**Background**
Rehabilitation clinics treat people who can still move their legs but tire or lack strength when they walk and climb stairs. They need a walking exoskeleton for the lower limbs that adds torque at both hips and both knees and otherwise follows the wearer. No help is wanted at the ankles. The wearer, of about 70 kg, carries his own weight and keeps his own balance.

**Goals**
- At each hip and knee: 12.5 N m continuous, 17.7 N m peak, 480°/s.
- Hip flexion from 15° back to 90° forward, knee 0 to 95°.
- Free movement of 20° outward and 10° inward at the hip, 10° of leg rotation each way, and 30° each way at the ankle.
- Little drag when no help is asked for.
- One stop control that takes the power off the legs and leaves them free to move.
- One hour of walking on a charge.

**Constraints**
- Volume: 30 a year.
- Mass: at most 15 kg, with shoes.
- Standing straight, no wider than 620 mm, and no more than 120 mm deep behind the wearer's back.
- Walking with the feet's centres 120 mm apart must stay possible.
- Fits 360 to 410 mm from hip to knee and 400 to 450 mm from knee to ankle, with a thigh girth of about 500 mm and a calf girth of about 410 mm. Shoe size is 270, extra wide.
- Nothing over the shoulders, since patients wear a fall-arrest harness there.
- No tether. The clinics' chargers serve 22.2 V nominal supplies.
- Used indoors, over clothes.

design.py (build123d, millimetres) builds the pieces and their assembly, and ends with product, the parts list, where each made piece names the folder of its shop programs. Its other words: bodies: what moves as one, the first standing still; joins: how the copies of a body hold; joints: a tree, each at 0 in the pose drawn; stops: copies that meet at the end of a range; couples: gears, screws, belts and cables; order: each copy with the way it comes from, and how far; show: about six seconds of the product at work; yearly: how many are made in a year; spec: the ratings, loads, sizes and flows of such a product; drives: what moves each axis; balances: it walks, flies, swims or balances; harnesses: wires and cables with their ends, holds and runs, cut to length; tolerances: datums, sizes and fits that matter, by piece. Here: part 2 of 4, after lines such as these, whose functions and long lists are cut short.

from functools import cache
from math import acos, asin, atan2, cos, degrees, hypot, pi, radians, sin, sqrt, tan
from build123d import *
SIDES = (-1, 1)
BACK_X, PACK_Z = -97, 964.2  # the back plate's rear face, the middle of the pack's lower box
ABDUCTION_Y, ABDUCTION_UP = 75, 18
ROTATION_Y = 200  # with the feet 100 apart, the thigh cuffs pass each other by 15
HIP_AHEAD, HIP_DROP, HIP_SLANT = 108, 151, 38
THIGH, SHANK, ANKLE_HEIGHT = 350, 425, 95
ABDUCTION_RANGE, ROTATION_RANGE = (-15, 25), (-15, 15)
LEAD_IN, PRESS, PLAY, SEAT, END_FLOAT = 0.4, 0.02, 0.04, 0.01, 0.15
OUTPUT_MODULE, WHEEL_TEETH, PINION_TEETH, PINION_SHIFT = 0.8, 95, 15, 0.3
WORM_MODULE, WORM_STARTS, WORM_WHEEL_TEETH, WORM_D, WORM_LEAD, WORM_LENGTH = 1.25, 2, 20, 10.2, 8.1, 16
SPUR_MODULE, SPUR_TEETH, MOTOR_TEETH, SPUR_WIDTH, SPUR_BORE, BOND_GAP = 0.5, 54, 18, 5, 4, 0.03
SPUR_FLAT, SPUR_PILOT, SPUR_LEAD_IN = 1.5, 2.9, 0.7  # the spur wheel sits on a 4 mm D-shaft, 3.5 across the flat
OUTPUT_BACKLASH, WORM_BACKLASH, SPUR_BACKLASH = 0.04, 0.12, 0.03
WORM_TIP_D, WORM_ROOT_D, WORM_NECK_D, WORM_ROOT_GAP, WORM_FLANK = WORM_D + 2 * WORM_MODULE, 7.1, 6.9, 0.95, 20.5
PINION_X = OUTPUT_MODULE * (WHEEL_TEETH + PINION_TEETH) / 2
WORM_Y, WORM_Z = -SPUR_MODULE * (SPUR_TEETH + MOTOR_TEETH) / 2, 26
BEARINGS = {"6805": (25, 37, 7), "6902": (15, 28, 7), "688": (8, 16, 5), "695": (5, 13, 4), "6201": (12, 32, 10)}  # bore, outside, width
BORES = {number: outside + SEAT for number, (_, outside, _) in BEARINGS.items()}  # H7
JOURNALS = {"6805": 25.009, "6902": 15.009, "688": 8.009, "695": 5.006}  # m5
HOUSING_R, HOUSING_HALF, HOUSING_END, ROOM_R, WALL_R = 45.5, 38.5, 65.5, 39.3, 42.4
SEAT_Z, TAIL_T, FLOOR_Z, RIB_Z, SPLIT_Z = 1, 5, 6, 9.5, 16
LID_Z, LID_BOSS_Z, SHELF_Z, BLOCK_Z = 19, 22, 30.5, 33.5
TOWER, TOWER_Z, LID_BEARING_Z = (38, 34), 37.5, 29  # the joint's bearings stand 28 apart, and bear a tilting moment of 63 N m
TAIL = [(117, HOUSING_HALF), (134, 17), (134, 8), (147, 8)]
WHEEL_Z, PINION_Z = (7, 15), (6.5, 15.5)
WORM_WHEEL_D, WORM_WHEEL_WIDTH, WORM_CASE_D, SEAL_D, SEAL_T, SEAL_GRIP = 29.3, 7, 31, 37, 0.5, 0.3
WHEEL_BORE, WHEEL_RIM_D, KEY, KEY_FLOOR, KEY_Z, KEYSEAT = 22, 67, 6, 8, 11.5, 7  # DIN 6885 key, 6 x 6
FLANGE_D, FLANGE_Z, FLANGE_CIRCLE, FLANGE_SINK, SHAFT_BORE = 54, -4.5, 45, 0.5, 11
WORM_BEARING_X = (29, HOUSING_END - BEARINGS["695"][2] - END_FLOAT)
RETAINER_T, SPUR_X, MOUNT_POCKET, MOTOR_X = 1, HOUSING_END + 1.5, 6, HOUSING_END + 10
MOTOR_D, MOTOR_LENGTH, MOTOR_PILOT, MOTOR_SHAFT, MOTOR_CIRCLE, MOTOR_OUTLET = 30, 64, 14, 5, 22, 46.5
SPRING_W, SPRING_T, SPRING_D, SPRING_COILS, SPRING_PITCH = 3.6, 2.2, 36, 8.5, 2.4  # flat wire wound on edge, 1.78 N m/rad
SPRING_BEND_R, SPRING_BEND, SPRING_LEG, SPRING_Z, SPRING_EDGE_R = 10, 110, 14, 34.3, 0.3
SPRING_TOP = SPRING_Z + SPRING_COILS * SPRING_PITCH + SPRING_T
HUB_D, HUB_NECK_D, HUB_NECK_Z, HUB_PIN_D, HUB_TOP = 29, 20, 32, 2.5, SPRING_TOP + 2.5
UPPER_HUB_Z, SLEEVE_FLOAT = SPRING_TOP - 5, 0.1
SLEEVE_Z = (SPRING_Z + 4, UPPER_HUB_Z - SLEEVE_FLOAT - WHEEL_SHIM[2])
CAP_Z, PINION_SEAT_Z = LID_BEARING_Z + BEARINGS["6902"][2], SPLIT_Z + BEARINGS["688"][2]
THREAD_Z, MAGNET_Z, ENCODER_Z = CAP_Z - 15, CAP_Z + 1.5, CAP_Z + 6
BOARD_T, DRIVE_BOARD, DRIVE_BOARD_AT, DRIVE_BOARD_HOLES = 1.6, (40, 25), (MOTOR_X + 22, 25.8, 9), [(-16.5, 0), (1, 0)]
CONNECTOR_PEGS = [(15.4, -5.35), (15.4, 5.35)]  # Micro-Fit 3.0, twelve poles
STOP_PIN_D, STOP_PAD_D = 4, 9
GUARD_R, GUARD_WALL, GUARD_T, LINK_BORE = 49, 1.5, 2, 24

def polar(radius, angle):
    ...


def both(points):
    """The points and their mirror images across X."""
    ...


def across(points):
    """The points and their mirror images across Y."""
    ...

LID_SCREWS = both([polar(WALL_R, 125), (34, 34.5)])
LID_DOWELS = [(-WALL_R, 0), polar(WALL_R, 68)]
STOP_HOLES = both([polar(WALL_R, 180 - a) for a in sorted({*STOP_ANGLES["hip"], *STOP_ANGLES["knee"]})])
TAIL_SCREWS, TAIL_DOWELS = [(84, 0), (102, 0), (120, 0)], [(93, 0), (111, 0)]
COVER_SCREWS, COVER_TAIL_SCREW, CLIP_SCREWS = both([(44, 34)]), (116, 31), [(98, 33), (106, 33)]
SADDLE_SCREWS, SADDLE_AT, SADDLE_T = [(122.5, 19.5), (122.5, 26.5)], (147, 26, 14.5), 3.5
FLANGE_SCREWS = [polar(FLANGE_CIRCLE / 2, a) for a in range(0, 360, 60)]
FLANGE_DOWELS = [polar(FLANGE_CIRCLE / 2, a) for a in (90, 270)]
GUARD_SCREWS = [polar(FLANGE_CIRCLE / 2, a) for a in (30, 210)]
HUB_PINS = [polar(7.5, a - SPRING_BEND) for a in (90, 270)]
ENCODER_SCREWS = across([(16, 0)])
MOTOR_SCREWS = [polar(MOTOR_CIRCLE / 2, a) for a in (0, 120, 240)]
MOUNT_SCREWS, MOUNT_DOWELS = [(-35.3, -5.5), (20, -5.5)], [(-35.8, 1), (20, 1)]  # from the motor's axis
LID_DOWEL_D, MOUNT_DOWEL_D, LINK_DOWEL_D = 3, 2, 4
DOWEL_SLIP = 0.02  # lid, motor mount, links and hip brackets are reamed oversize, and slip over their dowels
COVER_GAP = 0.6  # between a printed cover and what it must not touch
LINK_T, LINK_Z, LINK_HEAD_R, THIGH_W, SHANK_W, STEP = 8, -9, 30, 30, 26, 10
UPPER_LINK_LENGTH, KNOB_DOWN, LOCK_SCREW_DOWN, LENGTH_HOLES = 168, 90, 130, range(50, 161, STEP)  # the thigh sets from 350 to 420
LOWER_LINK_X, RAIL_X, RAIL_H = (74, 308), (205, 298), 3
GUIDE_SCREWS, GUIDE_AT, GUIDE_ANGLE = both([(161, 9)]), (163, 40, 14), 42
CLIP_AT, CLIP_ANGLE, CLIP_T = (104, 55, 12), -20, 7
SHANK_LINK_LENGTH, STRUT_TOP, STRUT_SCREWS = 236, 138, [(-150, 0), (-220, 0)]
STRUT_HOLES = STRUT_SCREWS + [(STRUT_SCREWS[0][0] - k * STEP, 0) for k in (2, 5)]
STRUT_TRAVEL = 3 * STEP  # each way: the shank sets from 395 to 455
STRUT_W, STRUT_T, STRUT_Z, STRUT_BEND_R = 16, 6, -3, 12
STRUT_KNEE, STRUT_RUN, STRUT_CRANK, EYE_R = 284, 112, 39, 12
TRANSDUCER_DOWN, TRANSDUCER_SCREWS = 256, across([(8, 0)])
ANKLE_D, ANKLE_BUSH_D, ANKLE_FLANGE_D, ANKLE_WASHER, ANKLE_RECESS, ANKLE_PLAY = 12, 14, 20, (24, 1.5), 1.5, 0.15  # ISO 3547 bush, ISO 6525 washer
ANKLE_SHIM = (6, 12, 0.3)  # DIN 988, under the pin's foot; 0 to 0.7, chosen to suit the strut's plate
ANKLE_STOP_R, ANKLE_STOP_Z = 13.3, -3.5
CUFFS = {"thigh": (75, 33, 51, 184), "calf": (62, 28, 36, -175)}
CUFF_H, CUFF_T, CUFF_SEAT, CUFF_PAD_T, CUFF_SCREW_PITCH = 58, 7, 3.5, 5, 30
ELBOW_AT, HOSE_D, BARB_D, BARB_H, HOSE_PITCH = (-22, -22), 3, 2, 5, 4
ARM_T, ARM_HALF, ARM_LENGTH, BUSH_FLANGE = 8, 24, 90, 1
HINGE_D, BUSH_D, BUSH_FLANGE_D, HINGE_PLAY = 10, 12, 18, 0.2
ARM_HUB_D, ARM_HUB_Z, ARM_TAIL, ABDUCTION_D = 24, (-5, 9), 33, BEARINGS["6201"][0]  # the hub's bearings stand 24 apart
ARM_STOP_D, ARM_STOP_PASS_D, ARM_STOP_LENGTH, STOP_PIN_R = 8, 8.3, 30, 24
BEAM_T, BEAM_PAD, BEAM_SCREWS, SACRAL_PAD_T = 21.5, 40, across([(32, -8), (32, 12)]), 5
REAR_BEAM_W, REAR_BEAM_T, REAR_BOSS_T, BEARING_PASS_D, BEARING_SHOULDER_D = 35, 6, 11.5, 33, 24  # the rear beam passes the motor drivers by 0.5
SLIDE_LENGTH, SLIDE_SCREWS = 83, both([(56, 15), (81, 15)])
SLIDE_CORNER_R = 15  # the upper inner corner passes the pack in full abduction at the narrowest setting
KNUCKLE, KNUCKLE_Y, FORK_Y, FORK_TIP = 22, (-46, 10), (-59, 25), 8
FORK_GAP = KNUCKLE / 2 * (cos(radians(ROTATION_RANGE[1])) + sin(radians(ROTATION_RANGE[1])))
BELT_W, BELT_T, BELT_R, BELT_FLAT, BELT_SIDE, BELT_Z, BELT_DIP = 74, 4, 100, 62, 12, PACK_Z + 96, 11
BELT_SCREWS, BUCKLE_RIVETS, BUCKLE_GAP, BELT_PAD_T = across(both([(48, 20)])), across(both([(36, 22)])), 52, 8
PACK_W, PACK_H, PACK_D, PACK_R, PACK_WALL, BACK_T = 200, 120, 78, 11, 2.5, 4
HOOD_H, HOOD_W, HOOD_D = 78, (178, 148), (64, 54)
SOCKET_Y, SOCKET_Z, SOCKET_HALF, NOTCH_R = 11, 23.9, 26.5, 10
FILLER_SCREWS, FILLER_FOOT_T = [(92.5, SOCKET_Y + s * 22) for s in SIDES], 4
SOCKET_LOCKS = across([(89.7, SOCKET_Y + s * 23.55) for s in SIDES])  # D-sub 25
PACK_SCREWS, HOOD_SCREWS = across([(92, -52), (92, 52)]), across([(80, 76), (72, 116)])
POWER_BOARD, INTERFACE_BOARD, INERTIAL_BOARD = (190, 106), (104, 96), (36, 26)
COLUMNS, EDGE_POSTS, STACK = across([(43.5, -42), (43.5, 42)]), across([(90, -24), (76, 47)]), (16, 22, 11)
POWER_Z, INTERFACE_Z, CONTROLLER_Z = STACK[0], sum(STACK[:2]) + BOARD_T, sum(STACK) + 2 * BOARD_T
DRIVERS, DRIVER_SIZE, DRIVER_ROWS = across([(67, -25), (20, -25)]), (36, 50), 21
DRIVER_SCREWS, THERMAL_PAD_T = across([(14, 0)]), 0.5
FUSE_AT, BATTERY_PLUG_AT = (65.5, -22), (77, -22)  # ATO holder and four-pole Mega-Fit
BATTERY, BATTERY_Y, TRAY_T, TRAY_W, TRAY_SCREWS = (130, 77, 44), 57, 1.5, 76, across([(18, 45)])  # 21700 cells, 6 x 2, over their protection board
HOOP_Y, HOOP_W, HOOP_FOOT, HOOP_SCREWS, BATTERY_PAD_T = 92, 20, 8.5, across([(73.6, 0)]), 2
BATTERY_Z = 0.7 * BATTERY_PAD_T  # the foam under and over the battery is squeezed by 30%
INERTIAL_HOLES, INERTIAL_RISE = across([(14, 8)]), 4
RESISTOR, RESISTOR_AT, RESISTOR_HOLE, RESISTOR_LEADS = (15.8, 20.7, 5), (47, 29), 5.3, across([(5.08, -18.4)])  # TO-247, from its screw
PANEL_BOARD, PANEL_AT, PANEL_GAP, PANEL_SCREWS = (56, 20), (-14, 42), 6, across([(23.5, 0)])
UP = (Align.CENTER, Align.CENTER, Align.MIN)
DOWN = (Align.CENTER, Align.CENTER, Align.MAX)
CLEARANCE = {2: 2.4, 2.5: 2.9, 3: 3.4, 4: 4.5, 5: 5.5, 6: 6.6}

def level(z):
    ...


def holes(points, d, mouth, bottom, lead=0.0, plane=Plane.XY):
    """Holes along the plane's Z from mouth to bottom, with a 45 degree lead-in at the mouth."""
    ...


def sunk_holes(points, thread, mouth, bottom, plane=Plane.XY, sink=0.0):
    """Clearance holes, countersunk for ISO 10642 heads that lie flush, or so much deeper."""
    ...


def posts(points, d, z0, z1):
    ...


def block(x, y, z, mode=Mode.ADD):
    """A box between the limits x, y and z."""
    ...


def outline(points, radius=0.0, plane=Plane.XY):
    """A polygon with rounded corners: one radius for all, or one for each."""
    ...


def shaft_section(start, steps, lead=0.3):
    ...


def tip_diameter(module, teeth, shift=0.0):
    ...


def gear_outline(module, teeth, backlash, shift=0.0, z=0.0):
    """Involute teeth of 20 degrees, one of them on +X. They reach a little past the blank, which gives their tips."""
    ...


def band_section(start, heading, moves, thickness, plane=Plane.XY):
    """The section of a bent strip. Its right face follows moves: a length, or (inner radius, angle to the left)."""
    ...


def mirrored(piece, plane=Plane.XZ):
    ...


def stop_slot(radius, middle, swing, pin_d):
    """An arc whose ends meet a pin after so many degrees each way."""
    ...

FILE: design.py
# ---- Leg links

def output_link(width, length):
    """A bar along -X, whose head takes the joint shaft's flange in a pocket."""
    with BuildPart() as part:
        with BuildSketch(level(LINK_Z)) as plan:
            Circle(LINK_HEAD_R)
            with Locations((-length / 2, 0)):
                RectangleRounded(length, width, 5)
            fillet([v for v in plan.vertices() if -LINK_HEAD_R < v.X < -10], 12)
        extrude(amount=LINK_T)
        holes([(0, 0)], FLANGE_D, LINK_Z + LINK_T, FLANGE_Z, LEAD_IN)
        holes([(0, 0)], LINK_BORE, FLANGE_Z, LINK_Z)
        holes(GUARD_SCREWS, 2.5, FLANGE_Z, LINK_Z)
        sunk_holes(FLANGE_SCREWS, 4, LINK_Z, FLANGE_Z, sink=FLANGE_SINK)
        holes(FLANGE_DOWELS, LINK_DOWEL_D + DOWEL_SLIP, FLANGE_Z, LINK_Z, LEAD_IN)
    return part.part


def make_stop_guard():
    """A round cap that turns with the link. Its skirt runs 1 off the housing, and shuts in both stop pads and the edges that meet them."""
    with BuildPart() as part:
        posts([(0, 0)], 2 * GUARD_R, LINK_Z - GUARD_T, LINK_Z + LINK_T)
        fillet(part.edges().sort_by(Axis.Z)[0], GUARD_T)
        holes([(0, 0)], 2 * (GUARD_R - GUARD_WALL), 0, LINK_Z)
        # The link's way out, and room for the lower thigh link at its shortest setting
        gate = [s * (THIGH_W + COVER_GAP) / 2 for s in SIDES]
        block((-GUARD_R, 0), gate, (LINK_Z, 0), Mode.SUBTRACT)
        block((-GUARD_R, LOWER_LINK_X[1] - THIGH + COVER_GAP), gate, (LINK_Z - GUARD_T, LINK_Z), Mode.SUBTRACT)
        revolve(shaft_section(LINK_Z - 1, [(LINK_BORE - 0.4, LINK_Z + 2.5)], 0.5), Axis.Z)
        sunk_holes(GUARD_SCREWS, 2.5, LINK_Z - GUARD_T, LINK_Z)
    return part.part


def make_upper_thigh_link():
    with BuildPart() as part:
        add(output_link(THIGH_W, UPPER_LINK_LENGTH))
        holes([(-x, 0) for x in LENGTH_HOLES], CLEARANCE[5], LINK_Z + LINK_T, LINK_Z)
    return part.part


def cuff_screws(limb):
    return [(CUFFS[limb][3] + s * CUFF_SCREW_PITCH / 2, 0) for s in SIDES]


def make_lower_thigh_link():
    start, end = LOWER_LINK_X
    half, wide = THIGH_W / 2, THIGH_W / 2 + 3
    edge = [(start, half), (RAIL_X[0] - 8, half), (RAIL_X[0] - 2, wide), (RAIL_X[1], wide), (end, half - 3)]
    with BuildPart() as part:
        extrude(outline([*edge, *[(x, -y) for x, y in edge[::-1]]], [6, 8, *[0] * 6, 8, 6], level(-LINK_T)), LINK_T)
        # Rails that guide the upper link
        for s in SIDES:
            block(RAIL_X, (s * (half + 0.1), s * wide), (0, RAIL_H))
        sunk_holes(TAIL_SCREWS, 5, -LINK_T, 0)
        holes(TAIL_DOWELS, LINK_DOWEL_D + DOWEL_SLIP, 0, -LINK_T, LEAD_IN)
        holes([(THIGH - x, 0) for x in (LENGTH_HOLES[0], KNOB_DOWN, LOCK_SCREW_DOWN)] + cuff_screws("thigh"), 5, 0, -LINK_T)
        holes(GUIDE_SCREWS, 3, 0, -LINK_T)
    return part.part


def make_shank_link():
    with BuildPart() as part:
        add(output_link(SHANK_W, SHANK_LINK_LENGTH))
        with BuildSketch(level(STRUT_Z)):
            with Locations((-SHANK_LINK_LENGTH, 0)):
                SlotOverall(2 * (SHANK_LINK_LENGTH - STRUT_TOP + STRUT_TRAVEL), STRUT_W + 0.8)
        extrude(amount=LINK_T, mode=Mode.SUBTRACT)
        holes([(x, 0) for x in range(STRUT_SCREWS[1][0] - STEP, STRUT_SCREWS[0][0] + 4 * STEP, STEP)], 5, STRUT_Z, LINK_Z)
    return part.part


STRUT_ANGLE = degrees(atan2(STRUT_CRANK, STRUT_RUN))
STRUT_SETBACK = [r * tan(radians(STRUT_ANGLE / 2)) for r in (STRUT_BEND_R + STRUT_T, STRUT_BEND_R)]
STRUT_PATH = ((-SHANK - EYE_R - 1, STRUT_Z - STRUT_CRANK), 0,
              [SHANK + EYE_R + 1 - STRUT_KNEE - STRUT_RUN - STRUT_SETBACK[0], (STRUT_BEND_R, STRUT_ANGLE), hypot(STRUT_RUN, STRUT_CRANK) - sum(STRUT_SETBACK),
               (STRUT_BEND_R, -STRUT_ANGLE), STRUT_KNEE - STRUT_TOP + 1 - STRUT_SETBACK[1]], STRUT_T)


def make_ankle_strut():
    with BuildPart() as part:
        extrude(band_section(*STRUT_PATH, Plane.XZ), 20, both=True)
        with BuildSketch():
            with Locations((-(SHANK + STRUT_TOP) / 2, 0)):
                SlotOverall(SHANK - STRUT_TOP, STRUT_W)
            with Locations((-SHANK, 0)):
                Circle(EYE_R)
        extrude(amount=80, both=True, mode=Mode.INTERSECT)
        holes([(-SHANK, 0)], ANKLE_BUSH_D, 0, -80)
        holes([(ANKLE_STOP_R - SHANK, 0)], STOP_PIN_D, 0, -80)
        holes(STRUT_HOLES, CLEARANCE[5], STRUT_Z + STRUT_T, STRUT_Z)
        holes([(x - TRANSDUCER_DOWN, y) for x, y in TRANSDUCER_SCREWS], 3, STRUT_Z + STRUT_T, STRUT_Z)
    return part.part


def saddle(at, angle, foot_z):
    """A post with two windows for a cable tie, beside a cable of 8 that passes at this point and angle."""
    with Locations(Pos(at[0], at[1], foot_z) * Rot(0, 0, angle) * Pos(0, -6.7)):
        Box(14, 5, at[2] + 10 - foot_z, align=UP)
    with Locations(*[Pos(at) * Rot(0, 0, angle) * Pos(0, -6.7, z) for z in (-5.5, 5.5)]):
        Box(5, 6, 2, mode=Mode.SUBTRACT)


@cache
def make_right_hip_clip():
    with BuildPart() as part:
        extrude(outline([(93, 28), (111, 28), (111, 49), (93, 56)], 3, level(-CLIP_T)), CLIP_T)
        saddle(CLIP_AT, CLIP_ANGLE, -CLIP_T)
        holes(CLIP_SCREWS, CLEARANCE[3], -CLIP_T, 0)
        # A scallop lets the head of the shoulder screw pass
        holes([(0, 0)], 17.2, 0, 100, plane=Plane((*polar(HIP_AHEAD, 90 - HIP_SLANT), -KNUCKLE / 2), z_dir=(*polar(1, -HIP_SLANT), 0)))
    return part.part


def make_left_hip_clip():
    return mirrored(make_right_hip_clip())


@cache
def make_right_hip_saddle():
    """Screwed to the housing's tail, it reaches out through the cover's notch. A tie round its waist takes the cable's pull off the plug."""
    x, y, z = SADDLE_AT
    with BuildPart() as part:
        extrude(outline([(119, 15.5), (127, 15.5), (134, y - 5), (x + 6, y - 5), (x + 6, y + 5), (119, y + 5)], 2, level(TAIL_T)), SADDLE_T)
        block((127, x + 4), (y - 5, y + 5), (TAIL_T, z - 4.2))
        for s in SIDES:
            block((x - 2, x + 2), (y + s * 3.5, y + s * 5), (TAIL_T, z), Mode.SUBTRACT)
        holes(SADDLE_SCREWS, CLEARANCE[3], TAIL_T + SADDLE_T, TAIL_T)
    return part.part


def make_left_hip_saddle():
    return mirrored(make_right_hip_saddle())


@cache
def make_right_cable_guide():
    with BuildPart() as part:
        extrude(outline([(152, -14), (170, -14), (170, 20), (176, 38), (171, 43), (152, 27)], 2), CLIP_T)
        saddle(GUIDE_AT, GUIDE_ANGLE, 0)
        holes(GUIDE_SCREWS, CLEARANCE[3], CLIP_T, 0)
    return part.part


def make_left_cable_guide():
    return mirrored(make_right_cable_guide())


# ---- Pelvic frame

STOP_PIN_AT = polar(STOP_PIN_R, -sum(ABDUCTION_RANGE) / 2)
HINGE_PINS, ARM_STOP_PINS = across([(-ABDUCTION_Y, 0)]), across([(STOP_PIN_AT[0] - ABDUCTION_Y, STOP_PIN_AT[1])])
ARM_Z = -BUSH_FLANGE - ARM_T / 2  # the arm's middle, from the back plate's front face
ARM_BEARING_Z = (ARM_HUB_Z[0] - BEARINGS["6201"][2], ARM_HUB_Z[1])
ARM_PIN_LENGTH = 35  # it stands 1 out of the rear bearing
DRIVER_HOLES = [(x + dx, y + dy) for x, y in DRIVERS for dx, dy in DRIVER_SCREWS]


def raised(points, by):
    return [(x, y + by) for x, y in points]


BACK_M3 = COLUMNS + EDGE_POSTS + DRIVER_HOLES + TRAY_SCREWS + raised(HOOP_SCREWS, HOOP_Y) + across(FILLER_SCREWS)
BACK_M4 = raised(BELT_SCREWS, BELT_Z - PACK_Z)


def make_back_plate():
    edge = [(PACK_W / 2, -PACK_H / 2), (PACK_W / 2, PACK_H / 2), (HOOD_W[0] / 2 - 1, PACK_H / 2), (HOOD_W[1] / 2 - 1, PACK_H / 2 + HOOD_H - 1)]
    with BuildPart() as part:
        extrude(outline([*edge, *[(-x, y) for x, y in edge[::-1]]], [PACK_R, PACK_R, 0, PACK_R, PACK_R, 0, PACK_R, PACK_R], level(-BACK_T)), BACK_T)
        with BuildSketch():
            with Locations((0, BELT_Z - PACK_Z)):
                RectangleRounded(70, 46, 8)
        extrude(amount=-BACK_T, mode=Mode.SUBTRACT)
        holes(raised(HINGE_PINS, ABDUCTION_UP), BEARING_PASS_D, -BACK_T, 0)
        holes(raised(ARM_STOP_PINS, ABDUCTION_UP), ARM_STOP_PASS_D, -BACK_T, 0, LEAD_IN)
        holes(raised(BEAM_SCREWS, ABDUCTION_UP), CLEARANCE[5], 0, -BACK_T)
        holes(BACK_M3, 3, 0, -BACK_T)
        holes(BACK_M4, 4, 0, -BACK_T)
        sunk_holes(PACK_SCREWS + HOOD_SCREWS, 3, -BACK_T, 0)
    return part.part


def make_pelvic_beam():
    """With the rear beam it forms the forks of both abduction hinges. Z is rearward from the back plate's front face."""
    with BuildPart() as part:
        with BuildSketch():
            SlotOverall(2 * (ABDUCTION_Y + ARM_HALF), 2 * ARM_HALF)
        extrude(amount=-BEAM_T)
        gap = -ARM_Z - ARM_HUB_Z[0]
        for s in SIDES:
            block((s * BEAM_PAD, s * 120), (-30, 30), (-gap, 0), Mode.SUBTRACT)
        with BuildSketch():
            RectangleRounded(46, 36, 7)
        extrude(amount=-gap, mode=Mode.SUBTRACT)
        holes(HINGE_PINS, BORES["6201"], -gap, ARM_Z + ARM_BEARING_Z[0], LEAD_IN)
        holes(HINGE_PINS, BEARING_SHOULDER_D, -gap, -BEAM_T)
        holes(ARM_STOP_PINS, ARM_STOP_D + BOND_GAP, -gap, -BEAM_T, LEAD_IN)
        holes(BEAM_SCREWS, 5, 0, -BEAM_T)
    return part.part


def make_rear_beam():
    """Inside the pack, on the back plate. The stop pins locate it, and the beam's screws clamp it."""
    with BuildPart() as part:
        with BuildSketch():
            SlotCenterToCenter(2 * ABDUCTION_Y, REAR_BEAM_W)
            RectangleRounded(46, 20, 7, mode=Mode.SUBTRACT)
        extrude(amount=REAR_BEAM_T)
        posts(HINGE_PINS, REAR_BEAM_W, REAR_BEAM_T, REAR_BOSS_T)
        holes(HINGE_PINS, BORES["6201"], 0, ARM_Z + ARM_BEARING_Z[1] + BEARINGS["6201"][2] + END_FLOAT - BACK_T, LEAD_IN)
        holes(HINGE_PINS, BEARING_SHOULDER_D, 0, REAR_BOSS_T)
        holes(ARM_STOP_PINS, ARM_STOP_D, 0, REAR_BEAM_T, LEAD_IN)
        holes(BEAM_SCREWS, CLEARANCE[5], 0, REAR_BEAM_T)
        holes(raised([RESISTOR_AT], -ABDUCTION_UP), 3, 0, REAR_BEAM_T)
    return part.part


def make_pelvic_arm():
    """X runs outward from the abduction axis, and Z rearward."""
    (low, high), (front, rear) = ABDUCTION_RANGE, ARM_HUB_Z
    with BuildPart() as part:
        with BuildSketch():
            SlotOverall(2 * ARM_TAIL, 2 * ARM_HALF)
            add(outline([(0, -ARM_HALF), (ARM_LENGTH, -ARM_HALF), (ARM_LENGTH, ARM_HALF), (0, ARM_HALF)], [0, 5, 5, 0]))
            add(stop_slot(STOP_PIN_R, 180, (high - low) / 2, ARM_STOP_D), mode=Mode.SUBTRACT)
        extrude(amount=ARM_T / 2, both=True)
        # The hub, with raised faces for the bearings' inner rings
        posts([(0, 0)], ARM_HUB_D, 0, rear - 1)
        posts([(0, 0)], 16.5, front, rear)
        holes([(0, 0)], ABDUCTION_D, rear, front, LEAD_IN)
        holes(SLIDE_SCREWS, 5, ARM_T / 2, -ARM_T / 2)
    return part.part


def make_width_slide():
    """A slotted plate that ends in the fork of the hip's rotation hinge, whose axis is Y."""
    half, reach = KNUCKLE / 2, ROTATION_Y - ABDUCTION_Y
    gap = (KNUCKLE_Y[0] - BUSH_FLANGE - HINGE_PLAY, KNUCKLE_Y[1] + BUSH_FLANGE)
    with BuildPart() as part:
        extrude(outline([(-SLIDE_LENGTH, -FORK_Y[1]), (-48, -FORK_Y[1]), (-22, FORK_Y[0]), (-22, FORK_Y[1]), (-SLIDE_LENGTH, FORK_Y[1])], [6, 10, 0, 0, SLIDE_CORNER_R]), ARM_T / 2, both=True)
        extrude(outline([(-22, FORK_Y[0]), (FORK_TIP, FORK_Y[0]), (FORK_TIP, FORK_Y[1]), (-22, FORK_Y[1])], [0, 1, 3, 0]), half, both=True)
        # The knuckle's corners stop on the floor of the fork
        block((-FORK_GAP, 20), gap, (-20, 20), Mode.SUBTRACT)
        with BuildSketch():
            with Locations(*both([((SLIDE_SCREWS[0][0] + SLIDE_SCREWS[2][0]) / 2 - reach, SLIDE_SCREWS[1][1])])):
                SlotCenterToCenter(SLIDE_SCREWS[2][0] - SLIDE_SCREWS[0][0] + 14, CLEARANCE[5])
        extrude(amount=ARM_T, both=True, mode=Mode.SUBTRACT)
        holes([(0, 0)], HINGE_D, -FORK_Y[0], 0, LEAD_IN, Plane.XZ)
        holes([(0, 0)], 8, -FORK_Y[1], 0, plane=Plane.XZ)
    return part.part


def on_hip_drive(x, y):
    """Where a point of the hip drive lies in the bracket, whose X is forward and Y up."""
    return tuple(Vector(HIP_AHEAD, -HIP_DROP) + Vector(polar(x, 90 + HIP_SLANT)) + Vector(polar(y, 180 + HIP_SLANT)))[:2]


BRACKET_DOWELS = [on_hip_drive(*p) for p in TAIL_DOWELS]


@cache
def make_right_hip_bracket():
    half, (low, high) = KNUCKLE / 2, KNUCKLE_Y
    with BuildPart() as part:
        tongue = [(half, high), (34, high), on_hip_drive(150, -20), on_hip_drive(74, -17), on_hip_drive(74, 17), (half + 5, low - 26), (half + 5, low), (half, low)]
        extrude(outline(tongue, [0, 14, 30, 8, 8, 10, 4.5, 0], level(half - LINK_T)), LINK_T)
        block((-half, half), KNUCKLE_Y, (-half, half))
        holes([(0, 0)], BUSH_D, -high, -(low + high) / 2, LEAD_IN, Plane.XZ)
        holes([(0, 0)], BUSH_D, -low, -(low + high) / 2, LEAD_IN, Plane.XZ)
        sunk_holes([on_hip_drive(*p) for p in TAIL_SCREWS], 5, half - LINK_T, half)
        holes(BRACKET_DOWELS, LINK_DOWEL_D + DOWEL_SLIP, half, half - LINK_T, LEAD_IN)
    return part.part


def make_left_hip_bracket():
    return mirrored(make_right_hip_bracket(), Plane.XY)


# ---- Drive housing

END_FACE = Plane((HOUSING_END, 0, WORM_Z), x_dir=(0, 1, 0), z_dir=(1, 0, 0))  # on the motor's axis
BOARD_POSTS = both([(DRIVE_BOARD_AT[0] + x, DRIVE_BOARD_AT[1] + y) for x, y in DRIVE_BOARD_HOLES])


def housing_plan(z):
    with BuildSketch(level(z)) as sketch:
        Circle(HOUSING_R)
        add(outline([(0, -HOUSING_HALF), (HOUSING_END, -HOUSING_HALF), (HOUSING_END, HOUSING_HALF), (0, HOUSING_HALF)]))
        fillet([v for v in sketch.vertices() if 10 < v.X < 40], 8)
    return sketch.sketch


def make_housing_base():
    tail = [(40, HOUSING_HALF), *TAIL]
    with BuildPart() as part:
        extrude(housing_plan(0), SPLIT_Z)
        extrude(outline([*tail, *[(x, -y) for x, y in tail[::-1]]], [0, 12, 2, 3.5, 3, 3, 3.5, 2, 12, 0]), TAIL_T)
        with BuildSketch():
            with Locations(TAIL_SCREWS[1]):
                SlotCenterToCenter(TAIL_SCREWS[2][0] - TAIL_SCREWS[0][0], 14)
        extrude(amount=RIB_Z)
        posts(BOARD_POSTS, 5.5, TAIL_T, DRIVE_BOARD_AT[2])
        # Gear room, with a boss for the output bearing
        with BuildSketch(level(FLOOR_Z)) as room:
            Circle(ROOM_R)
            with Locations((PINION_X, 0)):
                Circle(9.5)
            fillet([v for v in room.vertices() if abs(v.Y) > 1], 2)
        extrude(amount=SPLIT_Z, mode=Mode.SUBTRACT)
        holes([(0, 0)], 68, FLOOR_Z, 2.5)
        posts([(0, 0)], 42, 0, SEAT_Z + BEARINGS["6805"][2])
        holes([(0, 0)], BORES["6805"], SEAT_Z + BEARINGS["6805"][2], SEAT_Z, LEAD_IN)
        holes([(0, 0)], 34, SEAT_Z, 0)
        holes([(PINION_X, 0)], BORES["688"], FLOOR_Z, SEAT_Z - END_FLOAT, LEAD_IN)
        holes([(PINION_X, 0)], 13, SEAT_Z, 0.7)
        holes([(PINION_X, 0)], CLEARANCE[4], SEAT_Z, 0)  # an anvil backs the shaft here while its upper bearing is pressed on
        holes(LID_SCREWS, 3, SPLIT_Z, SPLIT_Z - 10)
        holes(LID_DOWELS, LID_DOWEL_D, SPLIT_Z, 0, LEAD_IN)
        holes(STOP_HOLES, STOP_PIN_D + BOND_GAP, 0, SPLIT_Z, LEAD_IN)
        holes(TAIL_SCREWS, 5, 0, RIB_Z)
        holes(TAIL_DOWELS, LINK_DOWEL_D, 0, RIB_Z, LEAD_IN)
        holes(BOARD_POSTS, 2.5, DRIVE_BOARD_AT[2], 0)
        holes(both(CLIP_SCREWS + SADDLE_SCREWS), 3, 0, TAIL_T)
        sunk_holes(COVER_SCREWS + both([COVER_TAIL_SCREW]), 3, 0, SPLIT_Z)
    return part.part


def make_housing_lid():
    with BuildPart() as part:
        extrude(housing_plan(SPLIT_Z), LID_Z - SPLIT_Z)
        # Worm case, and the shelf that carries the motor mount
        case, ledge = [(25, -27), (HOUSING_END, -27), (HOUSING_END, 19), (25, 19)], HOUSING_END - 11
        shelf = [case[0], (ledge, -27), (ledge, -HOUSING_HALF), (HOUSING_END, -HOUSING_HALF), (HOUSING_END, 24), (ledge, 24), (ledge - 8, 19), case[3]]
        extrude(outline(shelf, [3, 3, 0, 0, 0, 3, 6, 12], level(LID_Z)), SHELF_Z - LID_Z)
        extrude(outline(case, [3, 0, 0, 12], level(LID_Z)), BLOCK_Z - LID_Z)
        # Tower of the joint's outer bearing, on a plinth
        extrude(outline([(-28, -27), (40, -27), (40, 19), (30, 19), (14, 27), (-28, 27)], [26, 0, 0, 6, 10, 26], level(LID_Z)), LID_BOSS_Z - LID_Z)
        with BuildSketch(level(LID_BOSS_Z)):
            SlotOverall(*TOWER)
        extrude(amount=TOWER_Z - LID_BOSS_Z)
        posts(ENCODER_SCREWS, 5, TOWER_Z, ENCODER_Z)
        holes([(PINION_X, 0)], WORM_CASE_D, BLOCK_Z, LID_BOSS_Z)
        # Bearing seats
        holes([(0, 0)], BORES["6902"], SPLIT_Z, CAP_Z + END_FLOAT, LEAD_IN)
        holes([(0, 0)], 25, CAP_Z, TOWER_Z)
        holes([(PINION_X, 0)], BORES["688"], SPLIT_Z, PINION_SEAT_Z, LEAD_IN)
        holes([(PINION_X, 0)], 13, PINION_SEAT_Z, LID_BOSS_Z)
        holes([(WORM_Y, 0)], BORES["695"], 0, WORM_BEARING_X[0] - HOUSING_END, LEAD_IN, END_FACE)
        holes([(WORM_Y, 0)], 10, 0, WORM_BEARING_X[0] - HOUSING_END - 1, plane=END_FACE)
        holes(MOUNT_SCREWS, 3, 0, -9, plane=END_FACE)
        holes(MOUNT_DOWELS, MOUNT_DOWEL_D, 0, -7, 0.3, END_FACE)
        holes(LID_SCREWS + COVER_SCREWS, CLEARANCE[3], LID_Z, SPLIT_Z)
        holes(LID_DOWELS, LID_DOWEL_D + DOWEL_SLIP, SPLIT_Z, LID_Z, LEAD_IN)
        holes(ENCODER_SCREWS, 2, ENCODER_Z, ENCODER_Z - 7)
    return part.part


def make_worm_case_seal():
    """A flat lip round the spring's lower hub, which keeps the grease in the worm case."""
    with BuildPart() as part:
        Cylinder(SEAL_D / 2, SEAL_T, align=UP)
        holes([(0, 0)], HUB_D - SEAL_GRIP, SEAL_T, 0)
    return part.part


def mount_plan():
    with BuildSketch() as sketch:
        with Locations((WORM_Y / 2, 0)):
            SlotCenterToCenter(-WORM_Y, 32.6)
        add(outline([(-HOUSING_HALF, SPLIT_Z - WORM_Z), (24, SPLIT_Z - WORM_Z), (24, SHELF_Z - WORM_Z), (-HOUSING_HALF, SHELF_Z - WORM_Z)], 1.5))
        fillet([v for v in sketch.vertices() if -35 < v.X < 18 and abs(v.Y) < 12], 3.2)
    return sketch.sketch


def make_bearing_retainer():
    with BuildPart() as part:
        extrude(mount_plan(), RETAINER_T)
        holes([(WORM_Y, 0)], 10, RETAINER_T, 0)
        holes(MOUNT_SCREWS, CLEARANCE[3], RETAINER_T, 0)
        holes(MOUNT_DOWELS, 2.4, RETAINER_T, 0)
    return part.part


MOUNT_T = MOTOR_X - HOUSING_END - RETAINER_T

def make_motor_mount():
    with BuildPart() as part:
        extrude(mount_plan(), MOUNT_T)
        with BuildSketch():
            with Locations((WORM_Y / 2, 0)):
                SlotCenterToCenter(-WORM_Y, 29.6)
        extrude(amount=MOUNT_POCKET, mode=Mode.SUBTRACT)
        holes([(0, 0)], MOTOR_PILOT, MOUNT_T, MOUNT_POCKET, LEAD_IN)
        sunk_holes(MOTOR_SCREWS, 2.5, MOUNT_POCKET, MOUNT_T)
        holes(MOUNT_SCREWS, CLEARANCE[3], 0, MOUNT_T)
        holes(MOUNT_DOWELS, MOUNT_DOWEL_D + DOWEL_SLIP, 0, MOUNT_T, 0.3)
    return part.part


# ---- Gear train
# A shaft is where it starts and its (diameter, end) steps.

JOINT_SHAFT = (FLANGE_Z, [(FLANGE_D - PLAY, -0.5), (28, SEAT_Z), (JOURNALS["6805"], 8), (WHEEL_BORE + PRESS, 15.5), (17.5, LID_BEARING_Z), (JOURNALS["6902"], CAP_Z - 0.2)])
PINION_SHAFT = (SEAT_Z, [(JOURNALS["688"], FLOOR_Z), (10, PINION_Z[0]), (tip_diameter(OUTPUT_MODULE, PINION_TEETH, PINION_SHIFT), PINION_Z[1]),
                         (10, SPLIT_Z), (JOURNALS["688"], PINION_SEAT_Z), (8 - PLAY, HUB_TOP)])
# The worm's far bearing lies behind the wheel, so that journal is h6 and slides into it
WORM_SHAFT = (WORM_BEARING_X[0] - PINION_X, [(JOURNALS["695"] - SEAT, WORM_BEARING_X[0] + 4 - PINION_X), (WORM_NECK_D, -WORM_LENGTH / 2), (WORM_TIP_D, WORM_LENGTH / 2),
                                             (WORM_NECK_D, WORM_BEARING_X[1] - PINION_X), (JOURNALS["695"], SPUR_X - PINION_X), (SPUR_BORE - BOND_GAP, SPUR_X + SPUR_WIDTH - PINION_X)])
WORM_WHEEL = (PINION_SEAT_Z - WORM_Z, [(10.4, -WORM_WHEEL_WIDTH / 2), (WORM_WHEEL_D, WORM_WHEEL_WIDTH / 2)])
OUTPUT_WHEEL = (WHEEL_Z[0], [(tip_diameter(OUTPUT_MODULE, WHEEL_TEETH, -PINION_SHIFT), WHEEL_Z[1])])
SPUR_WHEEL = (0, [(tip_diameter(SPUR_MODULE, SPUR_TEETH), SPUR_WIDTH)])
MOTOR_PINION = (0, [(tip_diameter(SPUR_MODULE, MOTOR_TEETH), SPUR_WIDTH + 1.5)])
LOWER_HUB = (WORM_Z + WORM_WHEEL_WIDTH / 2, [(HUB_NECK_D, HUB_NECK_Z), (HUB_D, SLEEVE_Z[0])])
UPPER_HUB = (UPPER_HUB_Z, [(HUB_D, HUB_TOP)])
GUIDE_SLEEVE = (SLEEVE_Z[0], [(HUB_D, SLEEVE_Z[1])])
MAGNET_SCREW = (CAP_Z - 11, [(8, CAP_Z - 2.5), (6.2, CAP_Z), (17.5, CAP_Z + 3.5)])
ANKLE_PIN = (ANKLE_SHIM[2] - ANKLE_RECESS, [(ANKLE_D - PRESS, BUSH_FLANGE + STRUT_T + ANKLE_WASHER[1] + ANKLE_PLAY), (ANKLE_WASHER[0], 12.5)])


def make_joint_shaft():
    with BuildPart() as part:
        revolve(shaft_section(*JOINT_SHAFT), Axis.Z)
        holes([(0, 0)], SHAFT_BORE, FLANGE_Z, THREAD_Z)
        holes([(0, 0)], 8, CAP_Z, THREAD_Z)
        with BuildSketch(Plane.YZ.offset(KEY_FLOOR)):
            with Locations((0, KEY_Z + KEYSEAT / 2)):
                SlotCenterToCenter(KEYSEAT, KEY, rotation=90)
        extrude(amount=KEY, mode=Mode.SUBTRACT)
        holes(FLANGE_SCREWS, 4, FLANGE_Z, 0)
        holes(FLANGE_DOWELS, LINK_DOWEL_D, FLANGE_Z, 0)
    return part.part


def make_key():
    with BuildPart() as part:
        with BuildSketch(Plane.YZ.offset(KEY_FLOOR)):
            with Locations((0, KEY_Z)):
                Circle((KEY + PRESS) / 2)
                Rectangle(KEY + PRESS, 4, align=(Align.CENTER, Align.MIN))
        extrude(amount=KEY)
    return part.part


def make_output_wheel():
    low, high = WHEEL_Z
    with BuildPart() as part:
        revolve(shaft_section(*OUTPUT_WHEEL), Axis.Z)
        holes([(0, 0)], WHEEL_RIM_D, low, high - 3.5)
        posts([(0, 0)], 35, low + 1.5, high)
        posts([(0, 0)], 27, low + 1, high)
        holes([polar(25.5, a) for a in range(30, 360, 60)], 12, high, low)
        holes([(0, 0)], WHEEL_BORE, low + 1, high, LEAD_IN)
        block((0, KEY_FLOOR + KEY + 0.2), (-KEY / 2, KEY / 2), WHEEL_Z, Mode.SUBTRACT)
        extrude(gear_outline(OUTPUT_MODULE, WHEEL_TEETH, OUTPUT_BACKLASH, -PINION_SHIFT), SPLIT_Z, dir=(0, 0, 1), mode=Mode.INTERSECT)
    return part.part


CROSS_PIN = Plane((0, 0, SPRING_TOP + 0.1), x_dir=(0, 0, 1), z_dir=(1, 0, 0))  # beside the spring's upper leg


def make_pinion_shaft():
    with BuildPart() as part:
        revolve(shaft_section(*PINION_SHAFT), Axis.Z)
        extrude(gear_outline(OUTPUT_MODULE, PINION_TEETH, OUTPUT_BACKLASH, PINION_SHIFT), HUB_TOP + 1, dir=(0, 0, 1), mode=Mode.INTERSECT)
        holes([(0, 0)], HUB_PIN_D, 5, -5, plane=CROSS_PIN)
    return part.part


def make_worm():
    """Two starts, right-handed."""
    root, top = WORM_ROOT_D / 2, WORM_TIP_D / 2 + 0.2
    wide = WORM_ROOT_GAP / 2 + (top - root) * tan(radians(WORM_FLANK))
    with BuildPart() as part:
        revolve(shaft_section(*WORM_SHAFT), Axis.Z)
        block((SPUR_FLAT - BOND_GAP / 2, SPUR_BORE), (-SPUR_BORE, SPUR_BORE), (SPUR_X - PINION_X, SPUR_X + SPUR_WIDTH - PINION_X), Mode.SUBTRACT)
        gap = outline([(root, -WORM_ROOT_GAP / 2), (top, -wide), (top, wide), (root, WORM_ROOT_GAP / 2)], plane=Plane.XZ)
        groove = sweep(gap, Edge.make_helix(WORM_LEAD, WORM_LEAD, root), is_frenet=True, mode=Mode.PRIVATE)
        for start in range(WORM_STARTS):
            for turn in (-1.5, -0.5, 0.5):
                add(Pos(0, 0, turn * WORM_LEAD) * Rot(0, 0, 360 * start / WORM_STARTS) * groove, mode=Mode.SUBTRACT)
    return part.part


def worm_wheel_gap(z):
    """The gap on +X that a thread of the worm sweeps out of the wheel, so far from the wheel's middle plane."""
    pitch_r, reach = WORM_LEAD * WORM_WHEEL_TEETH / WORM_STARTS / 2 / pi, WORM_TIP_D / 2 + 0.2 * WORM_MODULE
    depths = [(reach - WORM_ROOT_D / 2) * k / 40 for k in range(41)]
    floor = -WORM_Y - sqrt(reach ** 2 - z ** 2)

    def edge(radius, side):
        angles = []
        for depth in depths:
            r = WORM_ROOT_D / 2 + depth
            half = (WORM_LEAD / WORM_STARTS - WORM_ROOT_GAP + WORM_BACKLASH) / 2 - depth * tan(radians(WORM_FLANK))
            flank, distance = half + side * WORM_LEAD * asin(z / r) / 2 / pi, -WORM_Y - sqrt(r ** 2 - z ** 2)
            if distance <= radius:
                along = sqrt(radius ** 2 - distance ** 2)
                angles.append(flank / pitch_r + abs(atan2(along, distance) - along / pitch_r))
        return Vector(*polar(radius, side * degrees(max(angles))), z)

    right, left = [[edge(floor + SEAT + (WORM_WHEEL_D / 2 + 0.5 - floor) * k / 6, s) for k in range(7)] for s in SIDES]
    return Face(Wire([Edge.make_spline(right), Edge.make_line(right[-1], left[-1]), Edge.make_spline(left[::-1]), Edge.make_line(left[0], right[0])]))


def make_worm_wheel():
    """Throated, so that each tooth bears on the worm along a line."""
    gap = loft([worm_wheel_gap((WORM_WHEEL_WIDTH + PLAY) * k / 4) for k in range(-2, 3)])
    with BuildPart() as part:
        revolve(shaft_section(*WORM_WHEEL), Axis.Z)
        Torus(-WORM_Y, WORM_D / 2 - WORM_MODULE, mode=Mode.SUBTRACT)
        with PolarLocations(0, WORM_WHEEL_TEETH, 180 / WORM_WHEEL_TEETH):
            add(gap, mode=Mode.SUBTRACT)
        holes([(0, 0)], 8, WORM_WHEEL[0], WORM_WHEEL_WIDTH, 0.3)
        holes(HUB_PINS, HUB_PIN_D, WORM_WHEEL_WIDTH, -WORM_WHEEL_WIDTH)
    return part.part


def small_gear(blank, teeth, bore, lead=0.3):
    with BuildPart() as part:
        revolve(shaft_section(*blank), Axis.Z)
        extrude(gear_outline(SPUR_MODULE, teeth, SPUR_BACKLASH, z=-1), 10, dir=(0, 0, 1), mode=Mode.INTERSECT)
        holes([(0, 0)], bore, 0, 10, lead)
    return part.part


def make_spur_wheel():
    """The D bore is opened out from a countersunk pilot hole."""
    with BuildPart() as part:
        add(small_gear(SPUR_WHEEL, SPUR_TEETH, SPUR_PILOT, SPUR_LEAD_IN))
        with BuildSketch():
            Circle(SPUR_BORE / 2)
            split(bisect_by=Plane.YZ.offset(SPUR_FLAT), keep=Keep.BOTTOM)
        extrude(amount=SPUR_WIDTH, mode=Mode.SUBTRACT)
    return part.part


def make_motor_pinion():
    return small_gear(MOTOR_PINION, MOTOR_TEETH, MOTOR_SHAFT + BOND_GAP)


# ---- Series spring
# Each end turns in and lies in a groove across its hub, so it drives both ways.
# The peened wire bears 450 MPa at the rated torque and 640 at the peak.

def spring_end():
    """The centre line of the lower end: the leg, and the bend that meets the coil on +X."""
    centre = Vector(SPRING_D / 2 - SPRING_BEND_R, 0)
    bend = [centre + Vector(polar(SPRING_BEND_R, -SPRING_BEND * f)) for f in (1, 0.5, 0)]
    return [Edge.make_line(bend[0] - Vector(polar(SPRING_LEG, 90 - SPRING_BEND)), bend[0]), Edge.make_three_point_arc(*bend)]


def spring_groove(z, upper=False):
    with BuildSketch(Plane((0, 0, z), x_dir=(-1, 0, 0), z_dir=(0, 0, -1)) if upper else level(z)) as sketch:
        SlotArc(Wire(spring_end()), SPRING_W + 0.1)
    return sketch.sketch


def make_series_spring():
    rise, lift = SPRING_COILS * SPRING_PITCH, Pos(0, 0, SPRING_Z + SPRING_T / 2)
    half_turn = Edge.make_helix(SPRING_PITCH, SPRING_PITCH / 2, SPRING_D / 2)
    coil = [Pos(0, 0, k * SPRING_PITCH / 2) * Rot(0, 0, 180 * k) * half_turn for k in range(int(2 * SPRING_COILS))]
    path = Wire([lift * e for e in (*spring_end(), *coil, *[Pos(0, 0, rise) * Rot(0, 180, 0) * e for e in spring_end()[::-1]])])
    with BuildPart() as part:
        with BuildSketch(Plane(path @ 0, x_dir=(0, 0, 1), z_dir=path % 0)):
            Rectangle(SPRING_T, SPRING_W)  # the wire has rolled edges
        sweep(path=path, is_frenet=True)
    return part.part


def make_lower_spring_hub():
    with BuildPart() as part:
        revolve(shaft_section(*LOWER_HUB), Axis.Z)
        holes([(0, 0)], 8, LOWER_HUB[0], SPRING_TOP, 0.3)
        holes(HUB_PINS, HUB_PIN_D, SPRING_TOP, 0)
        extrude(spring_groove(SPRING_Z), 10, mode=Mode.SUBTRACT)
    return part.part


def make_upper_spring_hub():
    with BuildPart() as part:
        revolve(shaft_section(*UPPER_HUB), Axis.Z)
        holes([(0, 0)], 8, UPPER_HUB[0], HUB_TOP, 0.3)
        extrude(spring_groove(SPRING_TOP, upper=True), 10, mode=Mode.SUBTRACT)
        holes([(0, 0)], HUB_PIN_D, HUB_D, -HUB_D, plane=CROSS_PIN)
    return part.part


def make_guide_sleeve():
    with BuildPart() as part:
        revolve(shaft_section(*GUIDE_SLEEVE), Axis.Z)
        holes([(0, 0)], 8.1, SLEEVE_Z[0], SPRING_TOP, 0.3)
        holes(HUB_PINS, HUB_PIN_D + 0.1, SLEEVE_Z[0], SPRING_TOP)
        extrude(spring_groove(SPRING_Z), 20, mode=Mode.SUBTRACT)  # lets the spring's lower leg pass
    return part.part


def make_magnet_screw():
    """Clamps the lid's bearing to the joint shaft and carries the encoder's magnet."""
    with BuildPart() as part:
        revolve(shaft_section(*MAGNET_SCREW), Axis.Z)
        holes([(0, 0)], 6.1, ENCODER_Z, MAGNET_Z)
        for s in SIDES:
            block((-10, 10), (s * 7, s * 10), (CAP_Z + 1, ENCODER_Z), Mode.SUBTRACT)
    return part.part


def make_ankle_pin():
    with BuildPart() as part:
        revolve(shaft_section(*ANKLE_PIN), Axis.Z)
        holes([(0, 0)], 6, -ANKLE_RECESS, 14)
        for s in SIDES:
            block((-14, 14), (s * 9.5, s * 14), (ANKLE_PIN[1][0][1] + 1.8, 14), Mode.SUBTRACT)
    return part.part


# ---- Boards and the pack's fittings

def bare_board(size, screws, thread, notch=0, pegs=()):
    with BuildPart() as part:
        with BuildSketch() as sketch:
            Rectangle(*size)
            if notch:
                with GridLocations(*size, 2, 2):
                    Rectangle(2 * notch, 2 * notch, mode=Mode.SUBTRACT)
            fillet(sketch.vertices(), 1.5)
        extrude(amount=BOARD_T)
        holes(screws, thread + 0.2, BOARD_T, 0)
        for at, d in pegs:
            holes([at], d, BOARD_T, 0)
    return part.part


def make_power_board():
    pegs = [(FUSE_AT, 2.4), ((BATTERY_PLUG_AT[0] + 5.3, BATTERY_PLUG_AT[1] - 5.6), 1.8),
            (RESISTOR_AT, 6.4), *[((RESISTOR_AT[0] + x, RESISTOR_AT[1] + y), 1.8) for x, y in RESISTOR_LEADS]]
    return bare_board(POWER_BOARD, COLUMNS + EDGE_POSTS + SOCKET_LOCKS, 3, notch=10, pegs=pegs)


def make_interface_board():
    return bare_board(INTERFACE_BOARD, COLUMNS, 3)


def make_inertial_board():
    return bare_board(INERTIAL_BOARD, INERTIAL_HOLES, 3)


def make_panel_board():
    return bare_board(PANEL_BOARD, PANEL_SCREWS, 3)


def make_drive_board():
    return bare_board(DRIVE_BOARD, DRIVE_BOARD_HOLES, 2.5, pegs=[(at, 3) for at in CONNECTOR_PEGS])


TRAY_PATH = ((BATTERY_Y - 20, 0), 0, [20 - 2 * TRAY_T, (TRAY_T, 90), BATTERY[2] - 9], TRAY_T)
HOOP_HALF, HOOP_RISE = BATTERY[0] / 2 + 0.8, BATTERY[2] + 2 * BATTERY_Z
HOOP_PATH = ((-HOOP_HALF - 2 * TRAY_T - HOOP_FOOT, 0), 0, [HOOP_FOOT, (TRAY_T, 90), HOOP_RISE - 3 * TRAY_T, (TRAY_T, -90), 2 * (HOOP_HALF - TRAY_T),
                                                           (TRAY_T, -90), HOOP_RISE - 3 * TRAY_T, (TRAY_T, 90), HOOP_FOOT], TRAY_T)


def make_battery_tray():
    with BuildPart() as part:
        extrude(band_section(*TRAY_PATH, Plane.YZ), TRAY_W / 2, both=True)
        holes(TRAY_SCREWS, 3.8, TRAY_T, 0)
    return part.part


def make_battery_hoop():
    with BuildPart() as part:
        extrude(band_section(*HOOP_PATH, Plane.XZ), HOOP_W / 2, both=True)
        holes(HOOP_SCREWS, 3.6, TRAY_T, 0)
        holes(raised(INERTIAL_HOLES, -INERTIAL_HOLES[0][1]), 4.2, HOOP_RISE, HOOP_RISE + TRAY_T)
    return part.part


def make_battery_pad():
    with BuildPart() as part:
        with BuildSketch():
            RectangleRounded(BATTERY[0] - 20, HOOP_W, 2)
        extrude(amount=BATTERY_PAD_T)
    return part.part


def make_battery_liner():
    with BuildPart() as part:
        with BuildSketch():
            RectangleRounded(BATTERY[0] - 12, BATTERY[1] - 7, 4)
        extrude(amount=BATTERY_PAD_T)
    return part.part


# ---- Bought units

def make_motor():
    with BuildPart() as part:
        revolve(shaft_section(-1.5, [(MOTOR_PILOT - PRESS, 0), (MOTOR_D, MOTOR_LENGTH - 5), (26, MOTOR_LENGTH), (16, MOTOR_LENGTH + 8.5)], 0.5), Axis.Z)
        holes([(0, 0)], MOTOR_SHAFT + 0.1, -1.5, MOTOR_LENGTH)
        holes([(0, 0)], 15, 7, MOTOR_LENGTH - 7)
        holes(MOTOR_SCREWS, 2.5, 0, 4.5)
        block((-11, 11), (8, MOTOR_D / 2 + 7), (MOTOR_OUTLET, MOTOR_OUTLET + 5))  # outlet of the leads
    return part.part


def make_motor_rotor():
    with BuildPart() as part:
        revolve(shaft_section(SPUR_X - MOTOR_X, [(MOTOR_SHAFT, 7.1), (14, MOTOR_LENGTH - 7.1), (MOTOR_SHAFT, MOTOR_LENGTH - 0.1)]), Axis.Z)
    return part.part


def make_joint_encoder():
    with BuildPart() as part:
        with BuildSketch():
            RectangleRounded(38, 20, 4)
        extrude(amount=BOARD_T)
        Box(5, 4.4, 1, align=DOWN)
        block((-4.2, 4.2), (5, 10), (BOARD_T, BOARD_T + 4.3))
        holes(ENCODER_SCREWS, 2.2, BOARD_T, 0)
    return part.part


def make_motor_driver():
    with BuildPart() as part:
        Box(*DRIVER_SIZE, 3.5, align=UP)
        Box(20, DRIVER_SIZE[1] - 14, 9, align=UP)
        with Locations((0, -DRIVER_ROWS), (0, DRIVER_ROWS)):
            Box(25.4, 2.5, POWER_Z - THERMAL_PAD_T, align=UP)
        holes(DRIVER_SCREWS, 3.2, 3.5, 0)
    return part.part


def make_thermal_pad():
    with BuildPart() as part:
        Box(*DRIVER_SIZE, THERMAL_PAD_T, align=UP)
        holes(DRIVER_SCREWS, CLEARANCE[3], THERMAL_PAD_T, 0)
    return part.part


def make_controller():
    with BuildPart() as part:
        add(bare_board(INTERFACE_BOARD, COLUMNS, 3))
        block((-18, 18), (-18, 18), (BOARD_T, 6))
        with GridLocations(4.25, 1, 9, 1):
            Box(2, 36, 14, align=UP)
        block((10, 26), (-46, -25), (BOARD_T, 15))
        block((-14, 0), (-46, -32), (BOARD_T, 8.5))
        with Locations((-32, -8), (-32, 8), (32, 8)):
            Box(13, 9, 3, align=UP)
    return part.part


def make_brake_resistor():
    """Lies on the rear beam with heat-sink paste; its leads are bent up to the power board."""
    width, length, height = RESISTOR
    with BuildPart() as part:
        block((-width / 2, width / 2), (RESISTOR_HOLE - length, RESISTOR_HOLE), (0, height))
        for x, y in RESISTOR_LEADS:
            block((x - 0.75, x + 0.75), (y, RESISTOR_HOLE - length), (2.2, 3))
            block((x - 0.75, x + 0.75), (y - 0.4, y + 0.4), (2.2, POWER_Z - REAR_BEAM_T + BOARD_T + 1))
        holes([(0, 0)], 3.6, height, 0)
    return part.part


def make_lamp():
    with BuildPart() as part:
        Cylinder(1.5, 5.3, align=UP)
        fillet(part.edges().sort_by(Axis.Z)[-1], 1.4)
        Cylinder(1.9, 1, align=UP)
        Box(3, 0.5, 4, align=DOWN)
        Box(2, 0.5, 4, align=DOWN, mode=Mode.SUBTRACT)
    return part.part


def make_panel_key():
    with BuildPart() as part:
        Box(6, 6, 3.6, align=UP)
        Cylinder(1.75, 9.5, align=UP)
    return part.part


def stacking_header(height):
    with BuildPart() as part:
        with Locations((0, 0, 0), (0, 0, height - 2.5)):
            Box(50.8, 5, 2.5, align=UP)
        with GridLocations(2.54, 2.54, 20, 2):
            Box(0.64, 0.64, height, align=UP)
    return part.part


def make_battery():
    with BuildPart() as part:
        Box(*BATTERY, align=(Align.CENTER, Align.MIN, Align.MIN))
        fillet(part.edges().filter_by(Axis.Y), 9)
    return part.part


def d_shell(grow):
    """The shell of a 25-pole D-sub, which points along X."""
    return outline([(-19.2 - grow, 4 + grow), (19.2 + grow, 4 + grow), (17.8 + grow, -4 - grow), (-17.8 - grow, -4 - grow)], 2, Plane.YZ)


def make_leg_socket():
    half = SOCKET_Z - POWER_Z - BOARD_T
    with BuildPart() as part:
        block((-16, 0), (-SOCKET_HALF, SOCKET_HALF), (-half, half))
        extrude(d_shell(0), 6)
    return part.part


PLUG_OUTLET = Pos(28, -5) * Rot(0, 0, -20)


def make_leg_plug():
    with BuildPart() as part:
        extrude(outline([(0, -21), (8, -21), (22, -14), (28, 4), (8, 21), (0, 21)], [0, 4, 2, 2, 4, 0]), 6.5, both=True)
        chamfer([e for e in part.edges() if abs(e.center().Z) > 6 and e.center().X > 1], 1)
        block((0, 1.5), (-SOCKET_HALF, SOCKET_HALF), (-5, 5))
        with Locations(*[Pos(0, s * 23.5) * Rot(0, 90, 0) for s in SIDES]):
            Cylinder(2.2, 9, align=UP)  # locking screws, 47 apart
        with Locations(PLUG_OUTLET * Rot(0, 90, 0)):
            Cylinder(6.2, 8, align=DOWN)
        extrude(d_shell(-SEAT), 6.2, mode=Mode.SUBTRACT)
    return part.part


def make_transducer():
    with BuildPart() as part:
        Box(24, 16, 9, align=UP)
        fillet(part.edges().filter_by(Axis.Z), 2)
        holes(TRANSDUCER_SCREWS, CLEARANCE[3], 9, 0)
        with Locations(*[Pos(-12, s * HOSE_PITCH / 2, 4) * Rot(0, -90, 0) for s in SIDES]):
            Cylinder(BARB_D / 2, 4, align=UP)
    return part.part


def make_knob():
    with BuildPart() as part:
        revolve(shaft_section(-15, [(5, 0), (14, 7), (32, 17)], 0.8), Axis.Z)
        holes([polar(19, a) for a in range(0, 360, 45)], 9, 17, 7)
        holes([(0, 0)], 14, 17, 16)
    return part.part


def make_tie_mount():
    with BuildPart() as part:
        Box(10, 10, 1, align=UP)
        Box(8, 4, 4, align=UP)
        block((-2, 2), (-3, 3), (1, 2.5), Mode.SUBTRACT)
    return part.part


def make_stop_button():
    with BuildPart() as part:
        revolve(shaft_section(-20, [(15, -9), (16, 0), (20, 3), (12, 8), (30, 16)]), Axis.Z)
    return part.part


def make_main_switch():
    with BuildPart() as part:
        block((-6.5, 6.5), (-4, 4), (-12.5, -2.5))
        block((-4, 4), (-1, 1), (-16.5, -12.5))
        revolve(shaft_section(-2.5, [(6, 6), (2.6, 16)]), Axis.Z)
    return part.part


def make_charge_socket():
    with BuildPart() as part:
        revolve(shaft_section(-13, [(6.5, -8), (8, 0), (10, 2)]), Axis.Z)
        holes([(0, 0)], 5.6, 2, -8)
        posts([(0, 0)], 2, -8, 1)
    return part.part


# ---- Standard parts

def screw(standard, d, length):
    """Socket screws: ISO4762 cap head, ISO7380 button head, ISO10642 countersunk."""
    r, tip = d / 2, 0.12 * d
    if standard == "ISO4762":
        head, top = {2: 1.9, 2.5: 2.25, 3: 2.75, 4: 3.5, 5: 4.25}[d], d
        crown = [(r, 0), (head, 0), (head, 0.9 * d), (head - 0.08 * d, top)]
    elif standard == "ISO7380":
        head, top = min(0.95 * d, 5.25), 0.55 * d
        crown = [(r, 0), (head, 0), (head, 0.15 * top), (0.88 * head, 0.48 * top), (0.68 * head, 0.8 * top), (0.45 * head, top)]
    else:
        top = 0
        crown = [(r, -0.62 * d), (1.12 * d, 0)]
    with BuildPart() as part:
        revolve(outline([(0, -length), (r - tip, -length), (r, tip - length), *crown, (0, top)], plane=Plane.XZ), Axis.Z)
        with BuildSketch(level(top)):
            RegularPolygon((0.46 if standard == "ISO4762" else 0.36) * d, 6)
        extrude(amount=-0.44 * d, mode=Mode.SUBTRACT)
    return part.part


def make_shoulder_screw():
    """ISO 7379, shoulder 10 with an M8 thread."""
    shoulder = KNUCKLE_Y[1] + BUSH_FLANGE - FORK_Y[0]
    with BuildPart() as part:
        revolve(shaft_section(-shoulder - 13, [(8, -shoulder), (HINGE_D - PLAY, 0), (16, 7)]), Axis.Z)
        with BuildSketch(level(7)):
            RegularPolygon(2.9, 6)
        extrude(amount=-4, mode=Mode.SUBTRACT)
    return part.part


def pin(d, length):
    with BuildPart() as part:
        revolve(shaft_section(0, [(d, length)], min(0.1 * d, 0.5, 0.08 * length)), Axis.Z)
    return part.part


def ring(bore, outside, width):
    with BuildPart() as part:
        revolve(shaft_section(0, [(outside, width)], 0.15), Axis.Z)
        holes([(0, 0)], bore, 0, width)
    return part.part


def shim(bore, outside, thickness):
    """It lies loose on a shaft and in a bore of its nominal sizes."""
    return ring(bore + 2 * PLAY, outside - 2 * PLAY, thickness)


def make_insert():
    with BuildPart() as part:
        Cylinder(2, 4, align=DOWN)
        holes([(0, 0)], 3, 0, -4)
    return part.part


def bearing(number):
    """The inner and the outer ring."""
    bore, outside, width = BEARINGS[number]
    race = bore + 0.32 * (outside - bore)
    return ring(bore, race, width), ring(race + 0.4, outside, width)


def flanged_bush(bore, outside, flange, length):
    with BuildPart() as part:
        revolve(shaft_section(-BUSH_FLANGE, [(flange, 0), (outside + 2 * PRESS, length - BUSH_FLANGE)]), Axis.Z)
        holes([(0, 0)], bore + PLAY, -BUSH_FLANGE, length)
    return part.part


def nut(thread, flats, height):
    with BuildPart() as part:
        with BuildSketch():
            RegularPolygon(flats / 2, 6, major_radius=False)
            Circle(thread / 2, mode=Mode.SUBTRACT)
        extrude(amount=height)
    return part.part


def spacer(height, stud):
    with BuildPart() as part:
        with BuildSketch():
            RegularPolygon(2.75, 6, major_radius=False)
        extrude(amount=height)
        posts([(0, 0)], 3, -stud, 0)
        holes([(0, 0)], 3, height, height - 7)
    return part.part


def rivet(grip):
    with BuildPart() as part:
        with BuildSketch(Plane.XZ):
            with BuildLine():
                Polyline((3.5, 0), (2, 0), (2, -grip), (3.5, -grip))
                RadiusArc((3.5, -grip), (0.3, -grip - 2.4), 3.75)
                Polyline((0.3, -grip - 2.4), (0, -grip - 2.4), (0, 2.4), (0.3, 2.4))
                RadiusArc((0.3, 2.4), (3.5, 0), 3.75)
            make_face()
        revolve(axis=Axis.Z)
    return part.part
